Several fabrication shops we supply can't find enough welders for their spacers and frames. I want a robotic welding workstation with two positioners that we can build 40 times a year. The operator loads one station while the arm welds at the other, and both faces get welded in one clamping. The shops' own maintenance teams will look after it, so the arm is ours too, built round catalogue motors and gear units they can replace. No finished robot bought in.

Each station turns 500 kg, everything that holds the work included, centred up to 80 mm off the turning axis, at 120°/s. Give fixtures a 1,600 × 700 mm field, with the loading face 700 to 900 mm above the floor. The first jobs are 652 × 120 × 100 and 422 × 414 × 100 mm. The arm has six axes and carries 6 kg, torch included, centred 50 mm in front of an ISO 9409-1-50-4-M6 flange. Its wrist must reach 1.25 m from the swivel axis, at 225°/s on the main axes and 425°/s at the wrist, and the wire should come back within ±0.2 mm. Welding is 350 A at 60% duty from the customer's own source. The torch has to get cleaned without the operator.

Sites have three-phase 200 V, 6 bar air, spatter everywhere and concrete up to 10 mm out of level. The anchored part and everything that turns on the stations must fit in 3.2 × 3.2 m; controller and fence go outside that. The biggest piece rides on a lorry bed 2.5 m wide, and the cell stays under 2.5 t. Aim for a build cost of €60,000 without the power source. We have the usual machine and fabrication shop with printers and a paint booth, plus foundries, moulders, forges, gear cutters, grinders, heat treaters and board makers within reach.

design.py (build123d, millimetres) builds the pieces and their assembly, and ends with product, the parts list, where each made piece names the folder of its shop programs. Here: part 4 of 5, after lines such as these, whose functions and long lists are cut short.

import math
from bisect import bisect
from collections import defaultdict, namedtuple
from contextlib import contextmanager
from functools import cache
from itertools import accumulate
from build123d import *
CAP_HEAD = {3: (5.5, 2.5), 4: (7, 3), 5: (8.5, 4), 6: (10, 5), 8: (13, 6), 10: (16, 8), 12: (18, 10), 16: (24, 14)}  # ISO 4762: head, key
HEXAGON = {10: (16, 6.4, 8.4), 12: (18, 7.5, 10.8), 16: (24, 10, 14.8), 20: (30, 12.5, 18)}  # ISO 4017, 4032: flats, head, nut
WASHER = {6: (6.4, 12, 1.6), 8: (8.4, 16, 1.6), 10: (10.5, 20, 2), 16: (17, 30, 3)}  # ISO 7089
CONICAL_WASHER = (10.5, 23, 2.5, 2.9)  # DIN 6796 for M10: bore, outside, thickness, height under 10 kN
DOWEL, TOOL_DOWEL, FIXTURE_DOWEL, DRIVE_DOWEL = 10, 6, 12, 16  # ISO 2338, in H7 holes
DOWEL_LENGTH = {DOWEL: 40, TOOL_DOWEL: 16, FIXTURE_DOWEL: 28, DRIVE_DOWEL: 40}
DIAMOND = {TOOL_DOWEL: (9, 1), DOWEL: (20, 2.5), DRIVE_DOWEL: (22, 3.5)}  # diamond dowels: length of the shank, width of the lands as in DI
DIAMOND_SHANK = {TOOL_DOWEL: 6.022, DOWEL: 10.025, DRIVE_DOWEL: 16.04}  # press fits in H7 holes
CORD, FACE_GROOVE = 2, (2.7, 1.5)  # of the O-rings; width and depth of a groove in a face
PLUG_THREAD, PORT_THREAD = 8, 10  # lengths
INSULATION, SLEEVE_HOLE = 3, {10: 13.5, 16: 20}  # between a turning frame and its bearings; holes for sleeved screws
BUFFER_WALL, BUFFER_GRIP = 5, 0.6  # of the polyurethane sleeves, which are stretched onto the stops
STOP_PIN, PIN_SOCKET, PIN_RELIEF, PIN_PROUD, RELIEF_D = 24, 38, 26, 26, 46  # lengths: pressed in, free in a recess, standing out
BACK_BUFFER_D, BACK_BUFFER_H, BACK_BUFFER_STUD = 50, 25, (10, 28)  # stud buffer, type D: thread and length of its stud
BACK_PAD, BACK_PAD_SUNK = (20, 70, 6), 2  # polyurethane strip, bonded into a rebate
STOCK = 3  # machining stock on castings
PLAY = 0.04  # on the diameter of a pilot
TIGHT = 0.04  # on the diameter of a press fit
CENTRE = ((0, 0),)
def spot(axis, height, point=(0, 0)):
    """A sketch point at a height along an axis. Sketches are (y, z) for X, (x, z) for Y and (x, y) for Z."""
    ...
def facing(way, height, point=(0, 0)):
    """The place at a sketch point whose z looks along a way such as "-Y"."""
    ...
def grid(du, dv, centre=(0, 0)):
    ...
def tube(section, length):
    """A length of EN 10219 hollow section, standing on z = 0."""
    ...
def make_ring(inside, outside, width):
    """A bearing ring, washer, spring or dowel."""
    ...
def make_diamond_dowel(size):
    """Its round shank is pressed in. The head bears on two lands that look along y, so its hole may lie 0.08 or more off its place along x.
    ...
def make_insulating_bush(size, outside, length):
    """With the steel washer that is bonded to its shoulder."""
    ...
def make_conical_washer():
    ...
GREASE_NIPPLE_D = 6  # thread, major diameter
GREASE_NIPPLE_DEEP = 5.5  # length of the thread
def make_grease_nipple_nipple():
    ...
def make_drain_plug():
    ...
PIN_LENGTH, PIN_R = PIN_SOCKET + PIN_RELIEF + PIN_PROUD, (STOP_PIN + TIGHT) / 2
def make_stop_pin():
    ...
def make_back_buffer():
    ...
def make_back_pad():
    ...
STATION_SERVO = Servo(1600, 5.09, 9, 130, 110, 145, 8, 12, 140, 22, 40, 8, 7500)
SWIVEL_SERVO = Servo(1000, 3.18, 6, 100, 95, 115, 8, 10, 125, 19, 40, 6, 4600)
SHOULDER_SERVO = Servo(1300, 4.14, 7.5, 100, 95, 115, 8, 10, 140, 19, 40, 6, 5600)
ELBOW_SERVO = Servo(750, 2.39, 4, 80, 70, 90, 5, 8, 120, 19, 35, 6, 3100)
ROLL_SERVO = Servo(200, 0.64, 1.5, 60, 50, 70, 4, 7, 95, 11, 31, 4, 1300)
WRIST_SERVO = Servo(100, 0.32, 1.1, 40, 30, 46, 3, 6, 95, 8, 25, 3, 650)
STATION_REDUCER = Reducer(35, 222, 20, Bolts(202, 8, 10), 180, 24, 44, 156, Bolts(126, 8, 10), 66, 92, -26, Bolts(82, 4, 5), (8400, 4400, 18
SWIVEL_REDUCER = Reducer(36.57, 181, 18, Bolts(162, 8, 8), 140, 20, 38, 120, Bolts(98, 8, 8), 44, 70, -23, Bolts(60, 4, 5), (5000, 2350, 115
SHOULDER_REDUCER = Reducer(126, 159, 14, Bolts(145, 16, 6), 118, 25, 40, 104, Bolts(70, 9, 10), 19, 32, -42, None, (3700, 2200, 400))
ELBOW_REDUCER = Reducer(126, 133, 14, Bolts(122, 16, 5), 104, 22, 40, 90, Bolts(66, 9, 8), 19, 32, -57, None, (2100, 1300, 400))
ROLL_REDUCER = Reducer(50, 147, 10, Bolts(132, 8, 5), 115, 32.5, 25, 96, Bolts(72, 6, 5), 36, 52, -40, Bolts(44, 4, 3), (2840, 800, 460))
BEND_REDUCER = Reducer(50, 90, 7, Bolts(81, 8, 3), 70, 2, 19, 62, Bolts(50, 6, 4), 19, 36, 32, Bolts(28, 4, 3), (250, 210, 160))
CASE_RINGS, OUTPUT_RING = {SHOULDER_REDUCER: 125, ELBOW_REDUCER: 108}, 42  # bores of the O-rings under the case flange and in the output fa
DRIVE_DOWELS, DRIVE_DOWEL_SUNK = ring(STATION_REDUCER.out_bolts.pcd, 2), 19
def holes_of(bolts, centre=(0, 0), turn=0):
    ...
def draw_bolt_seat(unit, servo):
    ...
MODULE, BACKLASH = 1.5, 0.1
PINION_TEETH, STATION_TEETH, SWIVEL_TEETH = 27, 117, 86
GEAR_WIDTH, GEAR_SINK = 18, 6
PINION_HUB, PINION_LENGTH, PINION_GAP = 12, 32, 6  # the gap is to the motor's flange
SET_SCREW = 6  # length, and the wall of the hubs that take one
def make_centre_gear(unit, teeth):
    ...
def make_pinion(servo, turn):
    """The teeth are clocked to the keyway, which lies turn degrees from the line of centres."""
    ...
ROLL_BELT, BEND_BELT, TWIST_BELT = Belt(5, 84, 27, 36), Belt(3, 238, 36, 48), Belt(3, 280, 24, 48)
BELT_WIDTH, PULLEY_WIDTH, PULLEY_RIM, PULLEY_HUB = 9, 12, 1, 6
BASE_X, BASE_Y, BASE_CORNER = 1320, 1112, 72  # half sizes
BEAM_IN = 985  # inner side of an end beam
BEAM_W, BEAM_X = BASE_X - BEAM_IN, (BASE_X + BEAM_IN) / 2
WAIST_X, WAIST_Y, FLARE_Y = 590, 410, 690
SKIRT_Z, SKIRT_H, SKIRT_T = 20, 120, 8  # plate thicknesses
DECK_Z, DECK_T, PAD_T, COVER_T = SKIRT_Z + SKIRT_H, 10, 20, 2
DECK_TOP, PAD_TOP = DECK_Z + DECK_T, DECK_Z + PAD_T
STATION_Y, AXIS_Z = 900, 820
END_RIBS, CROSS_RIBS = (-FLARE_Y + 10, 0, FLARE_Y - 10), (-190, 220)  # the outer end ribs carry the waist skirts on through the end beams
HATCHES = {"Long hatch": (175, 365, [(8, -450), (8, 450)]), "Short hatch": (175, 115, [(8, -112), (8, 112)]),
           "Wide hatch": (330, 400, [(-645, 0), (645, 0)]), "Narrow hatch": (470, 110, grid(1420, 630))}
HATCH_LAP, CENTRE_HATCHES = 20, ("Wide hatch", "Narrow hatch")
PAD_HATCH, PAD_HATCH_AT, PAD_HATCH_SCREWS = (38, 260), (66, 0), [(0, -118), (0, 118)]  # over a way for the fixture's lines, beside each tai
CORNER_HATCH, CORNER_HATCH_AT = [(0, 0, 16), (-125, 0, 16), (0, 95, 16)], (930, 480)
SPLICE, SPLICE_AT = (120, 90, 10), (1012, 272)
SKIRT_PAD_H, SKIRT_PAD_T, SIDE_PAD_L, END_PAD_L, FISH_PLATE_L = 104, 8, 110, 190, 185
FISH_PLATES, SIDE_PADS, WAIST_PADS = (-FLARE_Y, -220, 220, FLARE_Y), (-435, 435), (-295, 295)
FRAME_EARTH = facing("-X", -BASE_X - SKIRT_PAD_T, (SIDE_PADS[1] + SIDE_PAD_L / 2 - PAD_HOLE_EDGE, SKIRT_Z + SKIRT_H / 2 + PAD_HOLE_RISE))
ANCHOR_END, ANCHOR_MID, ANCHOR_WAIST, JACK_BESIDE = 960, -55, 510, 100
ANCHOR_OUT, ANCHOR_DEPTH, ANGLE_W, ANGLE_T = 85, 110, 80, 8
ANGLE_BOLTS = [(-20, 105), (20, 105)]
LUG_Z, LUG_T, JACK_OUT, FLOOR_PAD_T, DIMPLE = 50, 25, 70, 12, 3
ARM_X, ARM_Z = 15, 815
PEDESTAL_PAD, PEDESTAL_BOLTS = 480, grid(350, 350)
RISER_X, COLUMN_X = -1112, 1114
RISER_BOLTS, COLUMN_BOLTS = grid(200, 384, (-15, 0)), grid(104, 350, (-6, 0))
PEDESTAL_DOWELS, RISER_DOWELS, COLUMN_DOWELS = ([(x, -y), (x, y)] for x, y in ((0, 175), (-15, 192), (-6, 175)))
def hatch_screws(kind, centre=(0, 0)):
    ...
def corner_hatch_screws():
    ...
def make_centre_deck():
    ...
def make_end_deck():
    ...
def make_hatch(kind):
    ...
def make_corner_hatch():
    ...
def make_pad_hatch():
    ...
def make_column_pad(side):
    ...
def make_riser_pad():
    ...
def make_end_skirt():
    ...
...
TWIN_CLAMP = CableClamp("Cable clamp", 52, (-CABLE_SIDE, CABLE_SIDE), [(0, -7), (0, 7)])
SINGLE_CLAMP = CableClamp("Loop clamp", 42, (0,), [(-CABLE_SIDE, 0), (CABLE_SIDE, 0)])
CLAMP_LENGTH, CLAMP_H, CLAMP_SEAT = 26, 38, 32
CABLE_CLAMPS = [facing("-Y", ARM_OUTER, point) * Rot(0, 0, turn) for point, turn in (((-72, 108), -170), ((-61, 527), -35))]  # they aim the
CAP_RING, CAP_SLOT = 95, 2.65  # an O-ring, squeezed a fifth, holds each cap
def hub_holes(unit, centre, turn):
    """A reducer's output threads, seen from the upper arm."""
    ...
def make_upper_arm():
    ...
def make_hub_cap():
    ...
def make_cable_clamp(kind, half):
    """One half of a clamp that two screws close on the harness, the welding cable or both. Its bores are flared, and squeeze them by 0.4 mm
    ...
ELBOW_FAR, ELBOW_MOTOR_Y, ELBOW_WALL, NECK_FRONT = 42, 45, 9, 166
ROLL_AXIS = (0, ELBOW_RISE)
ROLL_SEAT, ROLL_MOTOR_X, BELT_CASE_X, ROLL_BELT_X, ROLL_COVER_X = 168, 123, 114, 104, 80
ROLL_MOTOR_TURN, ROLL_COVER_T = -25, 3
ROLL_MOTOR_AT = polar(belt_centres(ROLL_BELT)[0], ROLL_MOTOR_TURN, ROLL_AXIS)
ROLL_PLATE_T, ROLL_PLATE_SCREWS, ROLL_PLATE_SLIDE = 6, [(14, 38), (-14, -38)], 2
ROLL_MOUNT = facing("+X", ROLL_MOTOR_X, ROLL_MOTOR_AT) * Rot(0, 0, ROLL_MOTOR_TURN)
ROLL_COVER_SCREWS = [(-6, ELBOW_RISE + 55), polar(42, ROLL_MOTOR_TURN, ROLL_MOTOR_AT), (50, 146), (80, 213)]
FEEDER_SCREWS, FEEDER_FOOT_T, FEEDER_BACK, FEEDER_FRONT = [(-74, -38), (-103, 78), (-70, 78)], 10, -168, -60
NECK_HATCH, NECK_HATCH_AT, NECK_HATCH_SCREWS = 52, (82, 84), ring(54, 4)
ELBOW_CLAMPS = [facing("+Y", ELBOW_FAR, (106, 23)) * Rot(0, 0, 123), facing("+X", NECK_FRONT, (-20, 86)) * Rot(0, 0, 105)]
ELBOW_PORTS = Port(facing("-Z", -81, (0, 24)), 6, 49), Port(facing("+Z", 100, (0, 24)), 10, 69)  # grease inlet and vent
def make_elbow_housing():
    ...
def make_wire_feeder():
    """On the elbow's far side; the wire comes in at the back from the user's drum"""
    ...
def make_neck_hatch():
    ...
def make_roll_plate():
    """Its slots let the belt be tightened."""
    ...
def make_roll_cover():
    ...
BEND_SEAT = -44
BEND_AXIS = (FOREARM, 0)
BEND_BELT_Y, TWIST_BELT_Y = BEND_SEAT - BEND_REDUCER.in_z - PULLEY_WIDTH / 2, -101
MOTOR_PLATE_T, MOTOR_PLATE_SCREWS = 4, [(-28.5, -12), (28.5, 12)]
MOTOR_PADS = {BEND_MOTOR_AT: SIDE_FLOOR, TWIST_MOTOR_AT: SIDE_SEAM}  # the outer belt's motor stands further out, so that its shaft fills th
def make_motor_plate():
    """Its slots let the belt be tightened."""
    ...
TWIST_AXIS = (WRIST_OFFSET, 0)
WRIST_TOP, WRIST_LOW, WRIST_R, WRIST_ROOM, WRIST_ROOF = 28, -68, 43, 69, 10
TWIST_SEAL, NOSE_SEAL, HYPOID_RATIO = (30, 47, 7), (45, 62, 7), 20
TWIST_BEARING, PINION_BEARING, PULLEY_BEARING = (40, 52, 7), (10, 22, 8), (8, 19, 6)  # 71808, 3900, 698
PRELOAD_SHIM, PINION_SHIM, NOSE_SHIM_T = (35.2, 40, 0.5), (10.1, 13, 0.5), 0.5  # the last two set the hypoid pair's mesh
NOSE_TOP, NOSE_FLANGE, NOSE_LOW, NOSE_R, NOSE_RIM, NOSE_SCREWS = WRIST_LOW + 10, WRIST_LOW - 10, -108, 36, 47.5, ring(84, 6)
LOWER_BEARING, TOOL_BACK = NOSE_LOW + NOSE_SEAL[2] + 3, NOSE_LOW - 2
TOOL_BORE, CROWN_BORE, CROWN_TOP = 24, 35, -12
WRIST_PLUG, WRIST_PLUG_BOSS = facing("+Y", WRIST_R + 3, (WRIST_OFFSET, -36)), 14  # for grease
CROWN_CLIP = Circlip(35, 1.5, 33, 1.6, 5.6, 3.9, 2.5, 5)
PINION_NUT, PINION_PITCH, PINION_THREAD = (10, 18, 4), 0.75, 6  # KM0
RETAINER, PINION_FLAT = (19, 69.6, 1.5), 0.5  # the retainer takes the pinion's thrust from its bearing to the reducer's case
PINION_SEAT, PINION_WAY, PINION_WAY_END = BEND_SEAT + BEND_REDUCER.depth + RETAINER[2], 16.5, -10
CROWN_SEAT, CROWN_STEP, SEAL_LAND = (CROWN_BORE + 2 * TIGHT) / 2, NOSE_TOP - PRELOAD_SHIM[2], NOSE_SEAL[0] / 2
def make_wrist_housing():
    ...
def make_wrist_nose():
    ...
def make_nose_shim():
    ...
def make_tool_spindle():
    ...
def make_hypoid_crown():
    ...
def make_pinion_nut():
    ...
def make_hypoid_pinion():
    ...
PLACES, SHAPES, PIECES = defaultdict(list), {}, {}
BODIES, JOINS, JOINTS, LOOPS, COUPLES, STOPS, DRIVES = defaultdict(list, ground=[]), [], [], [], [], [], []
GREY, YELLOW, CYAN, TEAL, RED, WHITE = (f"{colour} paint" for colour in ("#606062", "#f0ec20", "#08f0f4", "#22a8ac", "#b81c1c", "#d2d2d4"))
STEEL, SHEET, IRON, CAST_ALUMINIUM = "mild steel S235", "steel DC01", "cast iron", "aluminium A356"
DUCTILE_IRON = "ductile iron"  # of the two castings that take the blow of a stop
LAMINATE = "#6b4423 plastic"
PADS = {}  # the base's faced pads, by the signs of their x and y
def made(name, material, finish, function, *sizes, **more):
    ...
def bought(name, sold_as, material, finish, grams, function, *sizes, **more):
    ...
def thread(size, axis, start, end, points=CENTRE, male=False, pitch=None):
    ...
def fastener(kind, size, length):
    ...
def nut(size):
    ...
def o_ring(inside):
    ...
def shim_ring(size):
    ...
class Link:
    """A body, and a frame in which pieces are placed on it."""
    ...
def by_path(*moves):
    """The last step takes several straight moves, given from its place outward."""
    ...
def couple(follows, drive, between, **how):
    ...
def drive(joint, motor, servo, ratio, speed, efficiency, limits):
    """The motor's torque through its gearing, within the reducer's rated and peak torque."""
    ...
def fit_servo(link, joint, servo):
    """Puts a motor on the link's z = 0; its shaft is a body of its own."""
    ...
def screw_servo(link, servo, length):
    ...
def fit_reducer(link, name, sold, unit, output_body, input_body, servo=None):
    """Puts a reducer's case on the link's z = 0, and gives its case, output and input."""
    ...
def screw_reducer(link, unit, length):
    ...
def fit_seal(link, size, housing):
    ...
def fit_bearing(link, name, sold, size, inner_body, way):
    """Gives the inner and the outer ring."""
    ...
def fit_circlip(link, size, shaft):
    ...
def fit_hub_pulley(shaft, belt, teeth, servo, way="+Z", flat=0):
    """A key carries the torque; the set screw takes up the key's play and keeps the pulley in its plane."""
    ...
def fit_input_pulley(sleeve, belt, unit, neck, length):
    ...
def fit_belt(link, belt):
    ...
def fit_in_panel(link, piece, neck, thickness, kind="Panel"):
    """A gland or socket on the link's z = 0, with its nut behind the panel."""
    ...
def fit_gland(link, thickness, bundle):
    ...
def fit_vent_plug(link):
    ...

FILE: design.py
def fit_earth_stud(link, size):
    link.put(bought(f"Earth stud M{size}", f"earth stud M{size} with nut and lock washer", "brass", "brass", None, make_earth_stud, size,
                    threads=thread(size, "Z", 0, -STUD_THREAD, male=True)))


def fit_dowels(link, points, height, part, size=DOWEL):
    length = DOWEL_LENGTH[size]
    dowel = bought(f"Dowel {size}x{length}", f"ISO2338 {size}x{length}", "steel", "bright steel", None, make_ring, 0, size, length)
    for point in points:
        link.put(dowel, Pos(*point, height), travel=length + 5, press=[part])


def fit_diamond_dowels(link, points, height, parts, size=DOWEL, centre=(0, 0)):
    """They clock a piece that a spigot or a round dowel centres; their lands stand square to the line from that centre."""
    length = DOWEL_LENGTH[size]
    sold = f"diamond locating dowel pin {size} x {length}, hardened, press-fit shank {DIAMOND_SHANK[size]:g}, head {size - PLAY:g}"
    dowel = bought(f"Diamond dowel {size}x{length}", sold, "steel", "bright steel", None, make_diamond_dowel, size)
    for (x, y), part in zip(points, parts):
        link.put(dowel, Pos(x, y, height) * Rot(0, 0, math.degrees(math.atan2(y - centre[1], x - centre[0]))), travel=length + 5, press=[part])


def fit_dowel_pair(link, points, height, part, size=DOWEL):
    """A round dowel places the piece, and a diamond one clocks it."""
    fit_dowels(link, points[:1], height, part, size)
    fit_diamond_dowels(link, points[1:], height, [part], size, points[0])


def fit_insulating_bushes(link, size, length, height, points, press=()):
    """Gives the height at which the screws bear."""
    sold, outside = f"insulating shoulder bush for M{size}, {length} long, with bonded steel washer", SLEEVE_HOLE[size] + (2 * TIGHT if press else -0.5)
    bush = bought(f"Insulating bush M{size}", sold, "phenolic laminate", LAMINATE, None, make_insulating_bush, size, outside, length)
    names = link.step([link.copy(bush, Pos(*point, height)) for point in points], travel=40)
    JOINS.extend([name, other, "press"] for name in names for other in press)
    return height + INSULATION + WASHER[size][2]


def fit_buffer(link, stop, diameter, length):
    sizes = diameter - BUFFER_GRIP, diameter + 2 * BUFFER_WALL, length
    link.put(bought(f"Stop buffer {diameter}", "polyurethane buffer sleeve {} x {} x {}, 90 Shore A".format(*sizes), "TPU", "black rubber", None, make_ring, *sizes),
             travel=length + 5, press=[stop])


def fit_stop_screw(link, size, length):
    """A screw with a buffer on its head; both are changed after a crash."""
    screw, = link.screws("Cap screw", size, length, "+Z", 0, CENTRE)
    fit_buffer(link, screw, CAP_HEAD[size][0], size)


def fit_stop_pin(link, casting):
    """The floor of its socket lies on the link's z = 0."""
    pin = link.put(made("Stop pin", "structural steel S355", "blackened steel", make_stop_pin), press=[casting])
    fit_buffer(link.at(Pos(0, 0, PIN_LENGTH - PIN_PROUD)), pin, STOP_PIN, PIN_PROUD - 1)


def fit_hollow_drive(link, joint, name, unit, servo, teeth, output_body, housing, seal, case_screw, speed, limits):
    """A hollow cycloidal reducer on the link's z = 0, its centre gear below, and the motor with its pinion toward +x.

    The flanges of both are bedded in liquid gasket, which isn't drawn
    """
    centres, motor_z = MODULE * (teeth + PINION_TEETH) / 2, unit.in_z - PINION_GAP - PINION_LENGTH + 1
    sleeve = link.joint(f"{joint} gear", facing("-Z", unit.in_z))
    with link.group(f"{joint} reducer", travel=130):
        sold = f"hollow cycloidal reducer, {unit.ratio} to 1, {limits[0]} N m, bore {unit.bore}, with main bearings and seal"
        _, output, into = fit_reducer(link, f"{name} reducer", sold, unit, output_body, sleeve.body)
        gear = sleeve.put(made(f"{name} gear", "case-hardening steel 16MnCr5", "blackened steel", make_centre_gear, unit, teeth), travel=20)
        sleeve.screws("Cap screw", 5, 20, "+Z", GEAR_WIDTH - GEAR_SINK, holes_of(unit.in_bolts))
    screw_reducer(link, unit, case_screw)
    fit_seal(link.at(facing("-Z", motor_z)), seal, housing)
    flange = link.at(Pos(centres, 0, motor_z) * Rot(0, 0, SOCKET_TURN[name]))
    with flange.group(f"{joint} motor", "-Z", 200):
        motor = fit_servo(flange, joint, servo)
        pinion = motor.shaft.put(made(f"{name} pinion", "case-hardening steel 16MnCr5", "blackened steel", make_pinion, servo, SOCKET_TURN[name]), Pos(0, 0, PINION_GAP), travel=40)
        motor.shaft.screws("Set screw", 5, SET_SCREW, "-X", -servo.shaft / 2 - SET_SCREW, [(0, PINION_GAP + PINION_HUB / 2)])
    screw_servo(flange, servo, servo.flange + 10 if servo.flange < 12 else 25)
    couple(sleeve.body, joint, [into, output], ratio=-unit.ratio, unit=True)
    couple(motor.shaft.body, sleeve.body, [pinion, gear], ratio=teeth / PINION_TEETH)
    drive(joint, motor, servo, unit.ratio * teeth / PINION_TEETH, speed, 0.78, limits)


SOCKET_TURN = {"Station": 0, "Swivel": 90}  # from the line of centres to the motor's sockets
FLOOR = Link("ground", Pos(0, 0, ANCHOR_DEPTH))  # the concrete's face; z = 0 lies at the tips of the anchors


# ------------------------------------------------------------------ assembly: base
def weld_base():
    """Welded upside down on the decks, then sent out to be stress relieved and faced in one clamping on a portal mill. Gives the places of the feet: (anchor, jack).

    The waist skirts are welded to the inner skirts over their full height, from both sides.
    """
    feet = []
    steel = lambda name, *shape: made(name, STEEL, GREY, *shape)
    side_pad, mid = steel("Side pad", make_skirt_pad, SIDE_PAD_L), SKIRT_Z + SKIRT_H / 2
    deck = FLOOR.put(steel("Centre deck", make_centre_deck), Pos(0, 0, DECK_Z))
    PADS[0, 0] = FLOOR.put(steel("Pedestal pad", make_pedestal_pad), Pos(ARM_X, 0, DECK_TOP), weld=[deck])
    ribs = [FLOOR.put(steel("Cross rib", make_cross_rib), facing("+X", x, (0, SKIRT_Z)), "-Z", weld=[deck]) for x in CROSS_RIBS]
    turned = lambda side, thickness: Pos(0, 0, DECK_Z + thickness * (side < 0)) * Rot(90 - 90 * side, 0, 0)
    halves = FLOOR, FLOOR.at(Rot(0, 0, 180))
    waists = [half.put(steel("Waist skirt", make_waist_skirt), Pos(0, -WAIST_Y, SKIRT_Z), "-Z", 130, weld=[deck, *ribs]) for half in halves]
    for sign, half, waist in zip((1, -1), halves, waists):
        beam = half.at(Pos(BEAM_X, 0))
        tops = {side: beam.put(steel("End deck", make_end_deck), turned(side, DECK_T), weld=[deck]) for side in (-1, 1)}
        inner = half.put(steel("Inner skirt", make_inner_skirt), facing("+X", BEAM_IN, (0, SKIRT_Z)), "-Z", 130, weld=[*tops.values(), *waists])
        outer = half.put(steel("Outer skirt", make_outer_skirt), facing("+X", BASE_X - SKIRT_T, (0, SKIRT_Z)), "-Z", 130, weld=tops.values())
        for y in END_RIBS:
            above = [top for side, top in tops.items() if side * y >= 0]
            beam.put(steel("End rib", make_end_rib), facing("-Y", y + SKIRT_T / 2, (0, SKIRT_Z)), "-Z", 130, weld=[*above, inner, outer])
        for side, top in tops.items():
            if sign > 0:
                pad, lying = steel("Column pad" if side > 0 else "Near column pad", make_column_pad, side), Pos(0, 0, DECK_Z)
            else:
                pad, lying = steel("Riser pad", make_riser_pad), turned(side, PAD_T)
            tip = PADS[sign, sign * side] = beam.put(pad, Pos(0, side * STATION_Y) * lying, weld=[top])
            skirt = beam.put(steel("End skirt", make_end_skirt), Rot(0, 0, 90 - 90 * side) * Pos(0, FLARE_Y, SKIRT_Z), "-Z", 130, weld=[tip, inner, outer])
            way = "+Y" if side > 0 else "-Y"
            beam.put(steel("End pad", make_skirt_pad, END_PAD_L), facing(way, side * BASE_Y, (0, mid)), way, weld=[skirt])
            half.put(steel("Splice plate", make_splice_plate), Pos(SPLICE_AT[0], side * SPLICE_AT[1], DECK_TOP), weld=[top, deck])
            for x, turn in ((BASE_X, 0), (BEAM_IN, 180)):
                feet.append((skirt, *[half.at(Pos(x, side * y) * Rot(0, 0, turn)) for y in (ANCHOR_END, ANCHOR_END - JACK_BESIDE)]))
            feet.append((waist, *[half.at(Pos(side * x, -WAIST_Y) * Rot(0, 0, -90)) for x in (ANCHOR_WAIST, ANCHOR_WAIST - JACK_BESIDE)]))
        feet.append((outer, *[half.at(Pos(BASE_X, y)) for y in (ANCHOR_MID, ANCHOR_MID + JACK_BESIDE)]))
        for piece, places in ((steel("Fish plate", make_skirt_pad, FISH_PLATE_L, False), FISH_PLATES), (side_pad, SIDE_PADS)):
            for y in places:
                half.put(piece, facing("+X", BASE_X, (y, mid)), "+X", weld=[outer])
        for x in WAIST_PADS:
            half.put(side_pad, facing("-Y", -WAIST_Y, (x, mid)), "-Y", weld=[waist])
    for skirt, _, jack in feet:
        jack.put(steel("Jack lug", make_jack_lug), Pos(0, 0, LUG_Z), "+X", weld=[skirt])
    return [foot[1:] for foot in feet]


def build_base():
    with FLOOR.group("base weldment"):
        feet = weld_base()
    tip = FLOOR_PAD_T - DIMPLE
    FLOOR.step([jack.copy(nut(20), Pos(JACK_OUT, 0, LUG_Z + LUG_T)) for _, jack in feet])
    jacks = FLOOR.step([jack.copy(fastener("Bolt", 20, 100), Pos(JACK_OUT, 0, tip + 100)) for _, jack in feet], travel=110)
    pads = FLOOR.step([jack.copy(made("Floor pad", STEEL, GREY, make_floor_pad), Pos(JACK_OUT, 0)) for _, jack in feet], "-Z", 5)
    JOINS.extend([pad, screw, "rests"] for pad, screw in zip(pads, jacks))
    FLOOR.step([anchor.copy(bought("Floor anchor", "expansion anchor M12 x 165", "steel", "blackened steel", 170, make_floor_anchor,
                                   threads=thread(12, "Z", 55, 0, male=True)), Pos(ANCHOR_OUT, 0)) for anchor, _ in feet])
    FLOOR.step([anchor.copy(made("Anchor angle", STEEL, GREY, make_anchor_angle)) for anchor, _ in feet], travel=170)
    for anchor, _ in feet:
        anchor.screws("Cap screw", 8, 16, "+X", ANGLE_T, ANGLE_BOLTS)
    FLOOR.step([anchor.copy(nut(12), Pos(ANCHOR_OUT, 0, ANGLE_T)) for anchor, _ in feet])
    fit_earth_stud(FLOOR.at(FRAME_EARTH), 10)
    top = FLOOR.at(Pos(0, 0, DECK_TOP))
    for kind, (_, _, centres) in HATCHES.items():
        places = centres if kind in CENTRE_HATCHES else [(side * (BEAM_X + u), v) for side in (-1, 1) for u, v in centres]
        top.step([top.copy(made(kind, SHEET, GREY, make_hatch, kind), Pos(*place)) for place in places])
        top.screws("Button screw", 6, 12, "+Z", COVER_T, [p for place in places for p in hatch_screws(kind, place)])
    top.step([top.copy(made("Corner hatch", SHEET, GREY, make_corner_hatch), Rot(0, 0, turn) * flip * Pos(*CORNER_HATCH_AT))
              for turn in (0, 180) for flip in (Location(), Pos(0, 0, COVER_T) * Rot(180, 0, 0))])
    top.screws("Button screw", 6, 12, "+Z", COVER_T, corner_hatch_screws())
    for side in (-1, 1):
        hatch = FLOOR.at(Pos(BEAM_X, side * STATION_Y, PAD_TOP) * Pos(*PAD_HATCH_AT))
        hatch.put(made("Pad hatch", SHEET, GREY, make_pad_hatch))
        hatch.screws("Button screw", 6, 12, "+Z", COVER_T, PAD_HATCH_SCREWS)


def build_pedestal():
    steel = lambda name, *shape: made(name, STEEL, GREY, *shape)
    centre = FLOOR.at(Pos(ARM_X, 0))
    fit_dowel_pair(centre, PEDESTAL_DOWELS, DECK_TOP, PADS[0, 0])
    with FLOOR.group("pedestal weldment"):
        column = centre.put(steel("Pedestal tube", tube, PEDESTAL_TUBE, PEDESTAL_LENGTH), Pos(0, 0, PEDESTAL_Z + PEDESTAL_T))
        centre.put(steel("Pedestal foot", make_pedestal_foot), Pos(0, 0, PEDESTAL_Z), "-Z", weld=[column])
        top = centre.put(steel("Pedestal top", make_pedestal_top), Pos(0, 0, ARM_Z - PEDESTAL_T), weld=[column])
        beam = FLOOR.put(steel("Outrigger", tube, OUTRIGGER_TUBE, OUTRIGGER_LENGTH), facing("+X", OUTRIGGER_X, (0, OUTRIGGER_TOP - OUTRIGGER_TUBE.h / 2)), "+X", weld=[column])
        post = FLOOR.put(steel("Cleaner post", tube, OUTRIGGER_TUBE, POST_LENGTH), Pos(CLEANER_X, 0, OUTRIGGER_TOP), weld=[beam])
        FLOOR.put(made("Outrigger gusset", STEEL, GREY, make_gusset, folder="gusset"), facing("-Y", GUSSET_T / 2, (OUTRIGGER_X, OUTRIGGER_TOP)), weld=[beam, column])
        FLOOR.put(steel("Brace", make_brace), facing("-Y", GUSSET_T / 2, (CLEANER_X - OUTRIGGER_TUBE.w / 2, OUTRIGGER_TOP)), weld=[beam, post])
        FLOOR.put(steel("Cleaner seat", make_cleaner_seat), Pos(CLEANER_X, 0, CLEANER_Z - CLEANER_SEAT_T), weld=[post])
    centre.screws("Bolt", 16, 40, "+Z", PEDESTAL_Z + PEDESTAL_T, PEDESTAL_BOLTS)
    fit_dowel_pair(centre, ARM_DOWELS, ARM_Z - PEDESTAL_T, top)
    cleaner, sold = FLOOR.at(Pos(CLEANER_X, 0, CLEANER_Z)), "torch cleaning station with reamer, sprayer and wire cutter, 6 bar"
    cleaner.put(bought("Torch cleaner", sold, "steel", TEAL, 14200, make_torch_cleaner))
    cleaner.screws("Cap screw", 8, 25, "+Z", 12, CLEANER_BOLTS)


def build_cabinet():
    steel = lambda name, *shape: made(name, STEEL, GREY, *shape)
    stand, (length, width), side = FLOOR.at(Pos(*STAND_AT)), STAND_SIZE, STAND_TUBE.w
    with stand.group("stand weldment"):
        rails = [stand.put(steel("Stand rail", tube, STAND_TUBE, width), facing("+Y", -width / 2, (s * (length - side) / 2, STAND_H - side / 2))) for s in (-1, 1)]
        for s in (-1, 1):
            stand.put(steel("Stand cross rail", tube, STAND_TUBE, length - 2 * side), facing("+X", side - length / 2, (s * (width - side) / 2, STAND_H - side / 2)), weld=rails)
        for x, y in grid(length - side, width - side):
            stand.put(steel("Stand leg", tube, STAND_TUBE, STAND_H - side), Pos(x, y), "-Z", weld=[rails[x > 0]])
        deck = stand.put(steel("Stand deck", make_stand_deck), Pos(0, 0, STAND_H), weld=rails)
        tracks = [stand.put(steel("Wheel track", make_wheel_track), Pos(0, CABINET_AT[1] + s * CABINET_TRACK / 2, STAND_H + TRACK_T), weld=[deck]) for s in (-1, 1)]
        for x, y in grid(CABINET_AXLES + CABINET_WHEEL + 3, CABINET_TRACK):
            stand.put(steel("Wheel stop", make_wheel_stop), Pos(x, CABINET_AT[1] + y, STAND_H + 2 * TRACK_T) * Rot(0, 0, 180 * (x < 0)) * facing("+X", 0), weld=[tracks[y > 0]])
    stand.put(bought("Cabinet", "robot controller, three-phase 200 V, with breaker, eight servo amplifiers and a stop circuit that can also cut one station alone", "steel", "#b4aeb6 paint", 63000, make_cabinet),
              Pos(*CABINET_AT, STAND_H + 2 * TRACK_T), rests=tracks)


# ------------------------------------------------------------------ assembly: positioners
def build_headstock(head, turning, joint):
    """Gives the copies that its wiring joins."""
    housing = head.put(made("Headstock housing", IRON, WHITE, make_head_housing))
    for side in (-1, 1):  # they come in from the side, under the round of the housing
        head.screws("Bolt", 16, 40, "+Z", HEAD_BOLT_SEAT, [p for p in HEAD_BOLTS if side * p[1] > 0])
        by_path([0, 0, 42], [0, side * 100, 0])
    fit_hollow_drive(head.at(facing("+X", HEAD_SEAT) * Rot(0, 0, STATION_TURN)), joint, "Station", STATION_REDUCER, STATION_SERVO, STATION_TEETH,
                     turning.body, housing, HEAD_SEAL, 35, 120, (490, 1225))
    clocked = turning.at(Rot(0, 0, STATION_TURN))
    turning.put(made("Faceplate insulator", "phenolic laminate", LAMINATE, make_faceplate_insulator))
    with turning.group(f"{joint} faceplate", travel=230):
        faceplate = turning.put(made("Faceplate", "steel C45", WHITE, make_faceplate))
        sleeves = [clocked.put(made("Dowel sleeve", "phenolic laminate", LAMINATE, make_turned, DOWEL_SLEEVE_PROFILE), Pos(*point, FACEPLATE_SEAT), "-Z", press=[faceplate])
                   for point in DRIVE_DOWELS]
        fit_diamond_dowels(clocked.at(facing("-Z", FACEPLATE_SEAT - INSULATION)), DRIVE_DOWELS, -DIAMOND[DRIVE_DOWEL][0], sleeves, DRIVE_DOWEL)
        fit_diamond_dowels(turning, FACE_DOWELS, -DIAMOND[DOWEL][0], [faceplate] * len(FACE_DOWELS))
        liner = turning.put(made("Bore tube", "brass C360", "brass", make_turned, BORE_TUBE_PROFILE), way="-Z", press=[faceplate])
    # All four dowels are pressed in on the bench; the two large ones slide into the reducer's output and carry the peak torque.
    # The screws are set to 10 kN, 37 MPa on the laminate, which holds 750 N m by friction; their sprung washers follow it as it creeps.
    bolts = holes_of(STATION_REDUCER.out_bolts)
    shoulder = fit_insulating_bushes(turning, 10, -FACEPLATE_SEAT - FACEPLATE_SINK, -FACEPLATE_SINK, bolts, [faceplate])
    spring = bought("Conical washer M10", "conical load washer DIN 6796 for M10, flat at 22 kN", "spring steel", "blackened steel", None, make_conical_washer)
    turning.step([turning.copy(spring, Pos(*point, shoulder)) for point in bolts], travel=40)
    turning.screws("Cap screw", 10, 40, "+Z", shoulder + CONICAL_WASHER[3], bolts)
    collector = turning.at(Pos(0, 0, BRUSH_X - SLIP_RING_W / 2))
    with collector.group(f"{joint} slip ring", "-Z", 150):
        slip_ring = collector.put(made("Slip ring", "brass C360", "brass", make_slip_ring))
        collector.screws("Cap screw", 4, 16, "+Y", RING_SCREW_SEAT, RING_SCREWS)
    JOINS.append([slip_ring, liner, "clamp"])
    brushes, wired = head.at(Pos(BRUSH_X, 0)), {"housing": housing}
    with head.group(f"{joint} brush", "-X", 150):
        brushes.put(made("Brush holder", "phenolic laminate", "#6b4423 plastic", make_brush_holder))
        brushes.put(made("Brush spring", "spring steel", "bright steel", make_brush_spring), Pos(*STEM_AT, BRUSH_TOP), "-Z")
        wired["Brush"] = brushes.put(bought("Brush", f"copper-graphite earthing brush {BRUSH_D} mm, 500 A, with lead", "copper", "copper", 400, make_brush), way="-Z")
    by_path([-84, 0, 0], [0, 0, -20], [-100, 0, 0])
    head.screws_on_washers(6, 70, "-X", HEAD_MOTOR - HOLDER_LENGTH, HOLDER_SCREWS, 170)
    rear = head.at(facing("+X", HEAD_REAR - HEAD_COVER_T))
    with head.group(f"{joint} sockets", "-X"):
        rear.put(made("Socket plate", SHEET, WHITE, make_socket_plate))
        for name, sold in (("Motor socket", "M23 panel socket, 6 poles"), ("Encoder socket", "M17 panel socket, 8 poles"), ("Return socket", "insulated welding socket 500 A")):
            neck = SOCKET_SIZES[name][0]
            bought(name, sold, "brass", "nickel", 80, make_round_socket, name, threads=thread(neck, "Z", 0, -SOCKET_NECK, male=True, pitch=1.5))
            wired[name] = fit_in_panel(head.at(facing("-X", HEAD_REAR - HEAD_COVER_T, HEAD_SOCKETS[name])), name, neck, HEAD_COVER_T)
    wired["plate"] = f"@{joint} sockets"
    rear.screws("Button screw", 6, 12, "-Z", 0, HEAD_PLATE_SCREWS)
    rear.put(made("Headstock cover", SHEET, WHITE, make_head_cover), way="-Z")
    rear.screws("Button screw", 6, 12, "-Z", 0, HEAD_COVER_SCREWS)
    lid = head.at(Pos(*HEAD_LID_AT, HEAD_TOP))
    lid.put(made("Grease lid", STEEL, WHITE, make_head_lid))
    lid.screws("Cap screw", 6, 16, "+Z", HEAD_LID_T, head_lid_screws())
    fit_vent_plug(lid.at(Pos(12, 0, HEAD_LID_T)))
    return wired


def weld_drop_plate(end, name, driven):
    yellow = lambda piece, *shape, **more: made(piece, STEEL, YELLOW, *shape, **more)
    drop = end.put(yellow(name, make_drop_plate, driven), Rot(0, 0, 180) * facing("+X", -FACE_X))
    shelf = end.put(yellow("Shelf", make_shelf), Pos(RAIL_X, 0, SHELF_TOP - SHELF_T), "-X", weld=[drop])
    for y in (-85, 85):
        end.put(yellow("Shelf gusset", make_gusset, folder="gusset"),
                facing("-Y", y + GUSSET_T / 2, (FACE_X - DROP_T, SHELF_TOP - SHELF_T)) * Rot(0, 0, 180), "-X", weld=[drop, shelf])

def weld_frame(frame):
    """Gives the strips, the far one first."""
    yellow = lambda piece, *shape: made(piece, STEEL, YELLOW, *shape)
    ends, strips = (frame, frame.at(Rot(0, 0, 180))), []
    rails = [end.put(yellow("Frame rail", tube, FRAME_TUBE, RAIL_LENGTH), facing("+X", -RAIL_LENGTH / 2, (RAIL_Y, RAIL_Z))) for end in ends]
    for end, rail in zip(ends, rails):
        cross = end.put(yellow("Frame cross rail", tube, FRAME_TUBE, CROSS_RAIL_LENGTH), facing("+Y", -CROSS_RAIL_LENGTH / 2, (RAIL_X - RAIL_CAP_T, RAIL_Z)), travel=120, weld=rails)
        end.put(yellow("Frame pad", make_frame_pad), Pos(RAIL_X, 0, SHELF_TOP), "-Z", weld=[cross])
        for side, way in ((1, "+X"), (-1, "-X")):
            end.put(yellow("Rail cap", make_rail_cap), facing("+X", side * (FRAME_L - RAIL_CAP_T) / 2 - RAIL_CAP_T / 2, (RAIL_Y, RAIL_Z)), way, weld=[rail])
            end.put(yellow("Corner pad", make_corner_pad), Pos(side * (RAIL_X - 6), RAIL_Y, RAIL_Z - FRAME_TUBE.h / 2 - CORNER_PAD_T), "-Z", weld=[rail])
        strips.append(end.put(yellow("Frame strip", make_frame_strip), Pos(0, RAIL_Y, FRAME_TOP - STRIP_T), weld=[rail]))
    return strips


def fit_clamp(link, kind):
    """A toggle clamp on its block, shut: the force on the spindle presses the knee, which stands past centre, onto its stop."""
    link.put(made("Clamp block", STEEL, "blackened steel", make_clamp_block))
    link, name = link.at(Pos(0, 0, CLAMP_BLOCK_T)), f"clamp {len(PLACES['Clamp block'])}"
    handle, strut, lever = (link.at(body=f"{name} {part}") for part in ("handle", "link", "lever"))
    pin = lambda point: Pos(spot("Y", 0, point))
    if kind == "Push":
        sold, shapes, eyes = "push toggle clamp 2000 N", (make_push_clamp_base, make_push_clamp_handle, make_push_clamp_plunger), (PUSH_KNEE, PUSH_PIN)
        grip, tip = PUSH_HANDLE, facing("-X", CLAMP_REACH + CLAMP_SQUEEZE, (0, PUSH_Z))
        toggle, crank, coupler = (PUSH_PIVOT, PUSH_KNEE, PUSH_PIN, (PUSH_PIN[0] - PUSH_STROKE, PUSH_Z)), handle, strut
        lock, tapped = CLAMP_REACH + CLAMP_SQUEEZE - PLUNGER_END - JAM_NUT, thread(SPINDLE_THREAD, "X", PLUNGER_END, PLUNGER_END - PLUNGER_TAP, [(0, PUSH_Z)])
        link.joint(lever.body, pin((sum(PUSH_BARREL) / 2, PUSH_Z)), "+X", kind="slide")
    else:
        sold, shapes, eyes = "hold-down toggle clamp 2200 N", (make_hold_clamp_base, make_hold_clamp_handle, make_hold_clamp_arm), (HOLD_ROOT, HOLD_KNEE)
        grip, tip = HOLD_HANDLE, Pos(HOLD_SPINDLE, 0, WORK_H - CLAMP_BLOCK_T - CLAMP_SQUEEZE)
        back = math.sqrt(math.dist(HOLD_PIVOT, HOLD_PIN) ** 2 - (HOLD_KNEE[1] - HOLD_PIVOT[1]) ** 2)
        toggle, crank, coupler = (HOLD_ROOT, HOLD_KNEE, HOLD_PIN, (HOLD_PIVOT[0] - back, HOLD_KNEE[1])), strut, handle
        lock, tapped = HOLD_BAR[1] - tip.position.Z, thread(SPINDLE_THREAD, "Z", *HOLD_BAR, [(HOLD_SPINDLE, 0)])
        link.joint(lever.body, pin(HOLD_PIVOT), "-Y")
    sold += f", with copper-plated steel spindle M{SPINDLE_THREAD} and jam nut"
    head, length = HEXAGON[SPINDLE_THREAD][1], SPINDLE_LENGTH[kind]
    spindle = bought(f"{kind} clamp tip", sold, "steel", "copper", None, make_clamp_tip, length, lock, threads=thread(SPINDLE_THREAD, "Z", head + length, head, male=True))
    steel = lambda part, grams, *shape, **more: bought(f"{kind} clamp {part}", sold, "steel", "zinc steel", grams, *shape, **more)
    pair = [link.copy(steel("base", 220, shapes[0])), handle.copy(steel("handle", 90, shapes[1]))]
    sleeve = handle.copy(bought(f"{kind} clamp grip", sold, "PVC", "#5a1414 plastic", 20, make_clamp_grip, grip))
    JOINS.append([sleeve, pair[1], "press"])  # the grip comes stretched onto the handle's tang
    link.step([*pair, sleeve, strut.copy(steel("link", 20, make_clamp_link, *eyes)), lever.copy(steel("lever", None, shapes[2], threads=tapped)), lever.copy(spindle, tip)])
    link.screws("Cap screw", 6, 40, "+Z", CLAMP_FOOT_T, CLAMP_BOLTS)
    swing = knee_swing(*toggle)
    link.joint(name, pin(toggle[0]), "-Y", crank.body, range=[0, swing], holds_by=pair)
    crank.joint(f"{name} knee", pin(toggle[1]), "-Y", coupler.body)
    LOOPS.append({"between": [coupler.body, lever.body], "at": link.point(spot("Y", 0, toggle[2])), "axis": link.way("-Y")})
    STOPS.append({"joint": name, "at": 0, "between": pair})


def build_station(joint, y, label, fixture, windows, make_work):
    axis = FLOOR.at(Pos(0, y, AXIS_Z))
    frame = axis.joint(joint, Location(), "+X", f"{label.lower()} frame", range=[-3600, 3600])
    posts = {}
    for piece, function, x, bolts, dowels in (("Riser", make_riser, RISER_X, RISER_BOLTS, RISER_DOWELS), ("Tail column", make_tail_column, COLUMN_X, COLUMN_BOLTS, COLUMN_DOWELS)):
        foot = FLOOR.at(Pos(x, y, PAD_TOP))
        fit_dowel_pair(foot, dowels, -PAD_T, PADS[x // abs(x), y // abs(y)])
        posts[piece] = foot.put(made(piece, IRON, GREY, function))
        foot.screws("Cap screw", 16, 40, "+Z", FOOT_T, bolts)
    head, face = axis.at(Pos(-FACE_X, 0)), frame.at(facing("+X", -FACE_X))
    fit_dowel_pair(head, HEAD_DOWELS, -HEAD_DROP - 22, posts["Riser"])
    wired = build_headstock(head, face, joint)
    with frame.group(f"{joint} head plate", "+X"):
        weld_drop_plate(frame.at(Rot(0, 0, 180)), "Head drop plate", True)
    face.screws("Cap screw", 12, 30, "+Z", DROP_T - 13, FACE_BOLTS, 80)
    saddle, stub = axis.at(Pos(PILLOW_X, 0, -PILLOW_H - INSULATION - SHIM_T - SADDLE_T)), frame.at(facing("+X", FACE_X))
    saddle.put(made("Tail saddle", STEEL, "blackened steel", make_tail_saddle))
    saddle.screws("Cap screw", 12, 50, "+Z", SADDLE_T, SADDLE_BOLTS)
    saddle.put(bought("Tail shim", f"laminated shim {2 * SHIM_T} mm, peels by 0.05, for bolts 159 apart", "steel", "bright steel", None, make_shim, SHIM_T), Pos(0, 0, SADDLE_T))
    saddle.put(made("Tail insulator", "phenolic laminate", LAMINATE, make_shim, INSULATION), Pos(0, 0, SADDLE_T + SHIM_T))
    with frame.group(f"{joint} tail"):
        weld_drop_plate(frame, "Tail drop plate", False)
        stub.put(made("Tail shaft", "steel C45", "blackened steel", make_tail_shaft))
        stub.screws("Cap screw", 12, 40, "+Z", TAIL_FLANGE_T, TAIL_BOLTS)
        sold = "ball bearing unit on a cast foot, bore 50, centre height 57.2"
        axis.step([axis.copy(bought("Pillow block", sold, "cast iron", "#3a6ea5 paint", 2450, make_pillow_block), Pos(PILLOW_X, 0)),
                   frame.copy(bought("Pillow block ring", sold, "bearing steel", "bright steel", 350, make_pillow_ring,
                                     threads=thread(10, "Z", 31, 24, [(PILLOW_GRUB, 0)])), Pos(PILLOW_X, 0))], "+X")
        frame.screws("Set screw", 10, 10, "+Z", TAIL_JOURNAL / 2 + 10, [(PILLOW_X + PILLOW_GRUB, 0)])
    saddle.screws("Bolt", 16, 55, "+Z", fit_insulating_bushes(saddle, 16, PILLOW_FOOT - 1, SADDLE_T + SHIM_T + INSULATION + PILLOW_FOOT, PILLOW_BOLTS), PILLOW_BOLTS)
    saddle.put(made("Tail cover", SHEET, "#eeeeea paint", make_tail_cover), Pos(TAIL_COVER_X - PILLOW_X, 0), travel=220)
    for turn in (0, 180):
        strip = saddle.at(Rot(0, 0, turn) * facing("-Y", -TAIL_COVER[1] / 2))
        strip.put(made("Cover strip", STEEL, "blackened steel", make_cover_strip))
        strip.screws("Cap screw", 6, 16, "+Z", COVER_STRIP_T, TAIL_COVER_SCREWS)
    with frame.group(f"{joint} frame weldment", travel=400):
        strips = weld_frame(frame)
    frame.screws("Cap screw", 12, 35, "+Z", SHELF_TOP + FRAME_PAD_T, [(side * (RAIL_X + u), v) for side in (-1, 1) for u, v in SHELF_BOLTS])
    for point, under in zip(FIXTURE_DOWELS, strips):
        fit_dowels(frame, [point], FRAME_TOP - STRIP_T + 1, under, FIXTURE_DOWEL)
    table = frame.at(Pos(0, 0, FRAME_TOP + FIXTURE_T))
    fixture_plate = table.put(made(f"{label} fixture plate", STEEL, CYAN, make_fixture_plate, fixture, windows))
    table.screws("Cap screw", 10, 16, "+Z", -10, fixture_screws(fixture))
    for stop in fixture.stops:
        table.put(made("Work stop", "steel C45", "blackened steel", make_work_stop), on_work(*stop))
        table.at(on_work(*stop)).screws("Cap screw", 8, 30, "+Z", STOP_FOOT_T, STOP_BOLTS)
    table.put(bought(f"{label} workpiece", f"customer's tacked spacer, {label.lower()} station", STEEL, RED, None, make_work, prop=True), travel=150, rests=[fixture_plate])
    for kind, clamps in (("Push", fixture.pushes), ("Hold", fixture.holds)):
        for clamp in clamps:
            fit_clamp(table.at(on_work(*clamp, CLAMP_REACH)), kind)
    return head, wired


# ------------------------------------------------------------------ assembly: arm
# Each range is the axis's own. The controller keeps the arm out of the cleaner, the frames and itself, and the user's fence keeps people out, except where the operator loads.
ARM_BASE = FLOOR.at(Pos(ARM_X, 0, ARM_Z))
TURRET = ARM_BASE.joint("swivel", Location(), "+Z", "turret", range=[-170, 170])
UPPER = TURRET.joint("shoulder", Pos(SHOULDER[0], 0, SHOULDER[1]) * Rot(0, -LEAN, 0), "+Y", "upper arm", range=[LEAN - 90, LEAN + 155])
ELBOW = UPPER.joint("elbow", Pos(0, 0, UPPER_ARM) * Rot(0, LEAN, 0), "-Y", "elbow housing", range=[LEAN - 85, LEAN + 180])
FORE = ELBOW.joint("roll", Pos(0, 0, ELBOW_RISE), "+X", "forearm", range=[-190, 190])
WRIST = FORE.joint("bend", Pos(FOREARM, 0), "-Y", "wrist", range=[WRIST_BENT - 130, WRIST_BENT + 110])
FLANGE = WRIST.joint("twist", Pos(*TWIST_AXIS), "-Z", "flange", range=[-200, 200])
TOOL = FLANGE.at(Pos(0, 0, -WRIST_DROP))
BOX_LID = ARM_BASE.at(facing("-Y", BOX_HALF + BOX_LID_T))


def build_arm_base():
    with ARM_BASE.group("swivel unit"):
        turret = TURRET.put(made("Turret", DUCTILE_IRON, WHITE, make_turret))
        fit_stop_pin(TURRET.at(facing("-Y", SHOULDER_PIN_Y, SHOULDER_STOP)), turret)
        fit_hollow_drive(TURRET.at(Rot(0, 0, SWIVEL_MOTOR_TURN) * facing("-Z", SWIVEL_SEAT)), "swivel", "Swivel", SWIVEL_REDUCER, SWIVEL_SERVO, SWIVEL_TEETH,
                         "ground", turret, SWIVEL_SEAL, 30, 225, (265, 662))
        with ARM_BASE.group("base with stop", "-Z", 100):
            base = ARM_BASE.put(made("Arm base", DUCTILE_IRON, WHITE, make_arm_base))
            fit_stop_pin(ARM_BASE.at(Pos(*SWIVEL_STOP, SWIVEL_PIN_Z)), base)
        ARM_BASE.screws("Cap screw", 8, 35, "-Z", BASE_DECK, holes_of(SWIVEL_REDUCER.out_bolts, turn=SWIVEL_MOTOR_TURN))
        liner = ARM_BASE.put(made("Swivel tube", "steel C45", "bright steel", make_flanged_tube, SWIVEL_TUBE_PROFILE, SWIVEL_TUBE_SCREWS),
                             way="-Z", travel=210, press=[base])
        ARM_BASE.screws("Button screw", 4, 10, "-Z", SWIVEL_TUBE_LOW, SWIVEL_TUBE_SCREWS, 90)
        for way, height in (("+Z", SWIVEL_TUBE_TOP), ("-Z", SWIVEL_TUBE_LOW)):
            ARM_BASE.put(made("Swivel bush", "acetal (POM)", "black plastic", make_turned, SWIVEL_BUSH_PROFILE), facing(way, height), way, snap=[liner])
        for point in GREASE_PLUGS:
            fit_vent_plug(TURRET.at(Pos(*point, TURRET_FLOOR)))
    ARM_BASE.screws("Cap screw", 16, 40, "+Z", ARM_FOOT_T, ARM_BOLTS)
    fit_earth_stud(ARM_BASE.at(BASE_EARTH), 5)
    with ARM_BASE.group("connector box", "-X"):
        ARM_BASE.put(made("Connector box", CAST_ALUMINIUM, WHITE, make_connector_box))
        board = ARM_BASE.at(Pos(*BOARD_AT, BOARD_Z))
        with board.group("board on standoffs"):
            board.put(made("Encoder board", "FR4", "green", make_encoder_board))
            standoff = bought("Standoff", "hexagon spacer M3 x 12, tapped through", "brass", "nickel", None, make_standoff, threads=thread(3, "Z", 0, BOARD_Z - BOX_WALL))
            board.step([board.copy(standoff, Pos(*point, BOX_WALL - BOARD_Z)) for point in BOARD_SCREWS], "-Z")
            board.screws("Cap screw", 3, 6, "+Z", BOARD_T, BOARD_SCREWS)
        by_path([0, 0, 20], [0, 220, 0])
        board.screws("Cap screw", 3, 10, "-Z", -BOARD_Z, BOARD_SCREWS)
        for place in BOX_SOCKETS:
            socket, sold = ARM_BASE.at(place), "heavy-duty connector 10 B, 42 poles, housing and hood"
            socket.step([socket.copy(bought("Heavy socket", sold, "aluminium", "#8c8c90 paint", 160, make_heavy_socket)),
                         socket.copy(bought("Heavy hood", sold, "aluminium", "#a8a8ac paint", 200, make_heavy_hood))], travel=20)
            socket.screws("Cap screw", 4, 10, "+Z", 4, HEAVY_SCREWS)
        for name, (place, neck, sold) in BOX_COUPLINGS.items():
            bought(name, sold, "brass", "black plastic", 5 * neck, make_coupling, neck, threads=thread(neck, "Z", 0, -SOCKET_NECK, male=True, pitch=1.5))
            fit_in_panel(ARM_BASE.at(place), name, neck, BOX_WALL)
    ARM_BASE.screws("Cap screw", 6, 20, "-X", BOX_SCREW_SEAT, BOX_SCREWS)
    outlet = TURRET.at(facing("-Y", OUTLET_Y))
    with outlet.group("outlet cover"):
        outlet.put(made("Outlet cover", SHEET, WHITE, make_outlet_cover))
        for point in OUTLETS:
            fit_gland(outlet.at(Pos(*point, COVER_T)), COVER_T, BUNDLE)
    outlet.screws("Button screw", 4, 10, "+Z", COVER_T, OUTLET_SCREWS)
    lid = TURRET.at(Pos(0, 0, TURRET_TOP))
    with lid.group("turret lid", travel=270):
        for name in LID_PARTS:
            lid.put(made(name, SHEET, WHITE, make_turret_lid, name))
        fit_gland(lid.at(Pos(*MOTOR_GLAND_AT, TURRET_LID_T)), TURRET_LID_T, BRANCH)
    lid.screws("Button screw", 4, 10, "+Z", TURRET_LID_T, TURRET_LID_SCREWS)


def fit_inline_drive(link, joint, centre, unit, servo, motor_face, ports, lengths, limits):
    """The cycloidal reducer and motor of shoulder or elbow; the output carries the upper arm.

    Grease goes in at the nipple, through the reducer, and out at the plug under the hub cap. O-rings seal case and output.
    The motor's flange is too narrow for one and is bedded in liquid gasket, which isn't drawn
    """
    seat_link, flange = link.at(facing("-Y", JOINT_SEAT, centre) * Rot(0, 0, INLINE_TURN[joint])), link.at(facing("-Y", motor_face, centre) * Rot(0, 0, INLINE_TURN[joint]))
    sold = f"cycloidal reducer, {unit.ratio} to 1, {limits[0]} N m, with main bearings and seal"
    with seat_link.group(f"{joint} reducer", travel=80):
        case, output, into = fit_reducer(seat_link, f"{joint.capitalize()} reducer", sold, unit, UPPER.body, f"{joint} rotor", servo)
        seat_link.put(o_ring(CASE_RINGS[unit]), Pos(0, 0, FACE_GROOVE[1] / 2), "-Z", press=[case])
        seat_link.at(body=UPPER.body).put(o_ring(OUTPUT_RING), Pos(0, 0, unit.out_z - FACE_GROOVE[1] / 2), press=[output])
    screw_reducer(seat_link, unit, lengths[0])
    inlet, vent = (link.at(port.place) for port in ports)
    inlet.put(bought("Grease nipple", "grease nipple M6, DIN 71412 A, straight", "zinc steel", "zinc steel", 3, make_grease_nipple_nipple,
                     threads=thread(GREASE_NIPPLE_D, "Z", -GREASE_NIPPLE_DEEP, 0, male=True)))
    fit_vent_plug(vent)
    motor = fit_servo(flange, joint, servo)
    screw_servo(flange, servo, lengths[1])
    seat_link.at(body=motor.shaft.body).screws("Cap screw", 6, 20, "+Z", draw_bolt_seat(unit, servo), CENTRE, 100)
    couple(motor.shaft.body, joint, [into, output], ratio=-unit.ratio, unit=True)
    drive(joint, motor, servo, unit.ratio, 225, 0.8, limits)


def screw_arm_hub(arm, unit, centre, turn, length):
    UPPER.screws_on_washers(unit.out_bolts.size, length, "-Y", ARM_WEB, hub_holes(unit, centre, turn), 70)
    UPPER.put(bought("Drain plug", "collared drain plug M10 with hexagon socket and captive seal", "steel", "zinc steel", None, make_drain_plug,
                     threads=thread(10, "Z", 0, -PLUG_THREAD, male=True)), facing("-Y", ARM_WEB, centre), "-Y")
    hub = UPPER.at(facing("-Y", ARM_CROWN + CAP_T, centre))
    with hub.group(f"hub cap {len(PLACES['Hub cap']) + 1}", travel=20):
        cap = hub.put(made("Hub cap", "aluminium 6061-T6", WHITE, make_hub_cap))
        hub.put(o_ring(CAP_RING), Pos(0, 0, CAP_T / 2), "-Z", 10, press=[cap, arm])


def fit_back_buffers(arm):
    """The rear stops of axes 2 and 3; both are changed after a crash."""
    size, length = BACK_BUFFER_STUD
    sold = f"polyurethane stop buffer {BACK_BUFFER_D} x {BACK_BUFFER_H}, 90 Shore A, type D with stud M{size} x {length}"
    UPPER.put(bought("Back buffer", sold, "TPU", "black rubber", 100, make_back_buffer, threads=thread(size, "Z", 0, -length, male=True)),
              facing("-X", BUFFER_SEAT, BACK_BUFFER_AT), "-X", length + 2)
    UPPER.put(bought("Back pad", "polyurethane buffer strip {} x {} x {}, 90 Shore A".format(*BACK_PAD), "TPU", "black rubber", None, make_back_pad),
              facing("-X", PAD_SEAT, BACK_PAD_AT), "-X", 10, glue=[arm])


def build_upper_arm():
    fit_inline_drive(TURRET, "shoulder", SHOULDER, SHOULDER_REDUCER, SHOULDER_SERVO, SHOULDER_MOTOR_Y, SHOULDER_PORTS, (25, 20), (412, 1029))
    arm = UPPER.put(made("Upper arm", CAST_ALUMINIUM, WHITE, make_upper_arm), way="-Y")
    screw_arm_hub(arm, *ARM_HUBS[0], 35)
    fit_earth_stud(UPPER.at(ARM_EARTH), 5)
    fit_back_buffers(arm)
    with ELBOW.group("elbow unit", "+Y"):
        ELBOW.put(made("Elbow housing", CAST_ALUMINIUM, WHITE, make_elbow_housing))
        fit_inline_drive(ELBOW, "elbow", (0, 0), ELBOW_REDUCER, ELBOW_SERVO, ELBOW_MOTOR_Y, ELBOW_PORTS, (25, 20), (245, 612))
        fit_stop_screw(ELBOW.at(facing("-Y", JOINT_FACE, ELBOW_STOP)), 12, 20)
        build_roll_drive()
        sold = "robot wire feeder, four rolls, 24 V 65 W, 1 to 20 m/min, with gas valve and insulated foot"
        ELBOW.put(bought("Wire feeder", sold, "aluminium", WHITE, 3000, make_wire_feeder), way="+Y")
        ELBOW.screws("Cap screw", 6, 20, "+Y", ELBOW_MOTOR_Y + FEEDER_FOOT_T, FEEDER_SCREWS)
        hatch = ELBOW.at(facing("-Y", JOINT_FACE + COVER_T, NECK_HATCH_AT))
        hatch.put(made("Neck hatch", SHEET, WHITE, make_neck_hatch))
        hatch.screws("Button screw", 4, 10, "+Z", COVER_T, NECK_HATCH_SCREWS)
    screw_arm_hub(arm, *ARM_HUBS[1], 30)
    for link, places, kind in ((UPPER, CABLE_CLAMPS, TWIN_CLAMP), (ELBOW, ELBOW_CLAMPS, SINGLE_CLAMP)):
        for clamp in map(link.at, places):
            clamp.put(made(kind.name, "PA12", "#505052 plastic", make_cable_clamp, kind, Keep.BOTTOM))
            clamp.put(made(f"{kind.name} cap", "PA12", "#505052 plastic", make_cable_clamp, kind, Keep.TOP))
            clamp.screws("Button screw", 4, 40, "+Z", CLAMP_SEAT, kind.screws)


def build_roll_drive():
    seat_link = ELBOW.at(facing("+X", ROLL_SEAT, ROLL_AXIS))
    sleeve = ELBOW.joint("roll input", facing("-X", ROLL_BELT_X, ROLL_AXIS))
    _, output, into = fit_reducer(seat_link, "Roll reducer", "strain wave reducer, hollow, size 32, 50 to 1, 76 N m, with crossed roller bearing", ROLL_REDUCER, FORE.body, sleeve.body)
    screw_reducer(seat_link, ROLL_REDUCER, 20)
    large = fit_input_pulley(sleeve, ROLL_BELT, ROLL_REDUCER, ROLL_SEAT + ROLL_REDUCER.in_z - ROLL_BELT_X - PULLEY_WIDTH / 2, 35)
    mount, face = ELBOW.at(ROLL_MOUNT), ROLL_MOTOR_X + ROLL_PLATE_T
    flange = ELBOW.at(facing("-X", face, ROLL_MOTOR_AT) * Rot(0, 0, 90 - ROLL_MOTOR_TURN))
    with mount.group("roll motor", travel=100):
        mount.put(made("Roll motor plate", STEEL, "zinc steel", make_roll_plate))
        motor = fit_servo(flange, "roll", ROLL_SERVO)
        screw_servo(flange, ROLL_SERVO, 12)
        small = fit_hub_pulley(motor.shaft.at(Pos(0, 0, face - ROLL_BELT_X) * Rot(180, 0, 0)), ROLL_BELT, ROLL_BELT.small, ROLL_SERVO, "-Z")
    mount.screws("Cap screw", 4, 16, "+Z", ROLL_PLATE_T, ROLL_PLATE_SCREWS)
    belt = fit_belt(ELBOW.at(facing("+X", ROLL_BELT_X, ROLL_AXIS) * Rot(0, 0, ROLL_MOTOR_TURN)), ROLL_BELT)
    with ELBOW.group("roll cover", "-X", 80):
        ELBOW.put(made("Roll cover", "PA12", WHITE, make_roll_cover))
        fit_gland(ELBOW.at(facing("-X", ROLL_COVER_X, ROLL_AXIS)), ROLL_COVER_T, WRIST_BRANCH)
    ELBOW.screws("Cap screw", 4, 20, "-X", BELT_CASE_X - STOCK - 13, ROLL_COVER_SCREWS)
    couple(sleeve.body, "roll", [into, output], ratio=ROLL_REDUCER.ratio, unit=True)
    couple(motor.shaft.body, sleeve.body, [small, large], belt=belt)
    drive("roll", motor, ROLL_SERVO, ROLL_REDUCER.ratio * ROLL_BELT.large / ROLL_BELT.small, 425, 0.67, (76, 216))


def fit_wrist_motor(joint, centre, belt, belt_y):
    """The motor goes in through the side wall on its plate; the outer belt's pulley has its hub inward."""
    mount = FORE.at(facing("-Y", MOTOR_PADS[centre], centre))
    flange, outer = mount.at(Rot(0, 0, -90)), belt is TWIST_BELT
    with mount.group(f"{joint} motor", travel=130):
        mount.put(made("Motor plate", STEEL, "zinc steel", make_motor_plate))
        motor = fit_servo(flange, joint, WRIST_SERVO)
        screw_servo(flange, WRIST_SERVO, 10)
        pulley = fit_hub_pulley(motor.shaft.at(Pos(0, 0, MOTOR_PADS[centre] - belt_y) * Rot(180 * outer, 0, 0)), belt, belt.small, WRIST_SERVO, "-Z" if outer else "+Z")
    mount.screws("Button screw", 4, 12, "+Z", MOTOR_PLATE_T, MOTOR_PLATE_SCREWS)
    return motor, pulley

def build_wrist():
    """Gives the input sleeve of axis 5 and the pinion of axis 6, which runs through it."""
    sleeve = FORE.joint("bend input", facing("-Y", BEND_BELT_Y, BEND_AXIS))
    shaft = WRIST.joint("twist pinion", Location(), "-Y")
    hypoid = f"hypoid reducer gear set, {HYPOID_RATIO} to 1, offset 24, hollow crown"
    thin, double = "thin section bearing 40 x 52 x 7, angular contact, back to back, 4 kN", "double row angular contact ball bearing 10 x 22 x 8, sealed both sides, 1.8 kN static"
    housing = WRIST.put(made("Wrist housing", CAST_ALUMINIUM, WHITE, make_wrist_housing))
    barrel = WRIST.at(Pos(*TWIST_AXIS))
    with barrel.group("spindle cartridge", "-Z", 110):
        nose = barrel.put(made("Wrist nose", "aluminium 6061-T6", WHITE, make_wrist_nose))
        rings = [fit_bearing(barrel.at(Pos(0, 0, z)), "Spindle bearing", thin, TWIST_BEARING, FLANGE.body, way) for z, way in ((LOWER_BEARING, "-Z"), (NOSE_TOP - TWIST_BEARING[2], "+Z"))]
        fit_seal(barrel.at(facing("-Z", NOSE_LOW)), NOSE_SEAL, nose)
        spindle = FLANGE.put(made("Tool spindle", "alloy steel 42CrMo4", "blackened steel", make_tool_spindle), way="-Z", travel=150, press=[inner for inner, _ in rings])
        FLANGE.put(shim_ring(PRELOAD_SHIM), Pos(0, 0, CROWN_STEP), travel=100)
        crown = FLANGE.put(bought("Hypoid crown", hypoid, "alloy steel", "bright steel", 330, make_hypoid_crown), travel=100, press=[spindle])
        fit_circlip(FLANGE.at(Pos(0, 0, CROWN_TOP)), CROWN_CLIP, spindle)
        barrel.put(bought("Nose shim", f"laminated shim {2 * NOSE_SHIM_T:g} mm, peels by 0.05, for a 95 flange", "steel", "bright steel", None, make_nose_shim),
                   Pos(0, 0, WRIST_LOW - NOSE_SHIM_T), travel=110)
    barrel.screws("Cap screw", 4, 16, "-Z", NOSE_FLANGE, NOSE_SCREWS)
    fit_seal(barrel.at(Pos(0, 0, WRIST_TOP)), TWIST_SEAL, housing)
    WRIST.at(WRIST_PLUG).screws("Button screw", 6, 12, "+Z", 0, CENTRE)
    with shaft.group("pinion with bearing", "-Y"):
        pinion = shaft.put(bought("Hypoid pinion", hypoid, "alloy steel", "bright steel", 50, make_hypoid_pinion,
                                  threads=thread(PINION_NUT[0], "Y", PINION_SEAT - PINION_THREAD, PINION_SEAT, male=True, pitch=PINION_PITCH)))
        shaft.put(shim_ring(PINION_SHIM), facing("+Y", PINION_SEAT + PINION_BEARING[2]), "-Y")
        first = fit_bearing(WRIST.at(facing("+Y", PINION_SEAT)), "Pinion bearing", double, PINION_BEARING, shaft.body, "-Z")
        shaft.put(bought("Pinion nut", "self-locking slotted bearing nut M10 x 0.75", "steel", "bright steel", None, make_pinion_nut,
                         threads=thread(PINION_NUT[0], "Z", 0, PINION_NUT[2], pitch=PINION_PITCH)), facing("-Y", PINION_SEAT), "-Y")
    WRIST.put(made("Bearing retainer", "spring steel", "bright steel", make_ring, *RETAINER), facing("-Y", PINION_SEAT), "-Y")
    seat_link = WRIST.at(facing("-Y", BEND_SEAT))
    case, _, into = fit_reducer(seat_link, "Bend reducer", "strain wave reducer, flat hollow, size 20, 50 to 1, 17 N m, with crossed roller bearing", BEND_REDUCER, FORE.body, sleeve.body)
    screw_reducer(seat_link, BEND_REDUCER, 12)
    floating, _ = fit_bearing(sleeve.at(facing("-Z", -PULLEY_WIDTH / 2)), "Pulley bearing", "BEARING 698", PULLEY_BEARING, shaft.body, "-Z")
    JOINS.extend([a, b, "press"] for a, b in ((first[0], pinion), (first[1], housing), (floating, pinion)))
    couple(sleeve.body, "bend", [into, case], ratio=-BEND_REDUCER.ratio, unit=True)
    couple(shaft.body, "twist", [pinion, crown], ratio=HYPOID_RATIO, unit=True)
    return sleeve, shaft
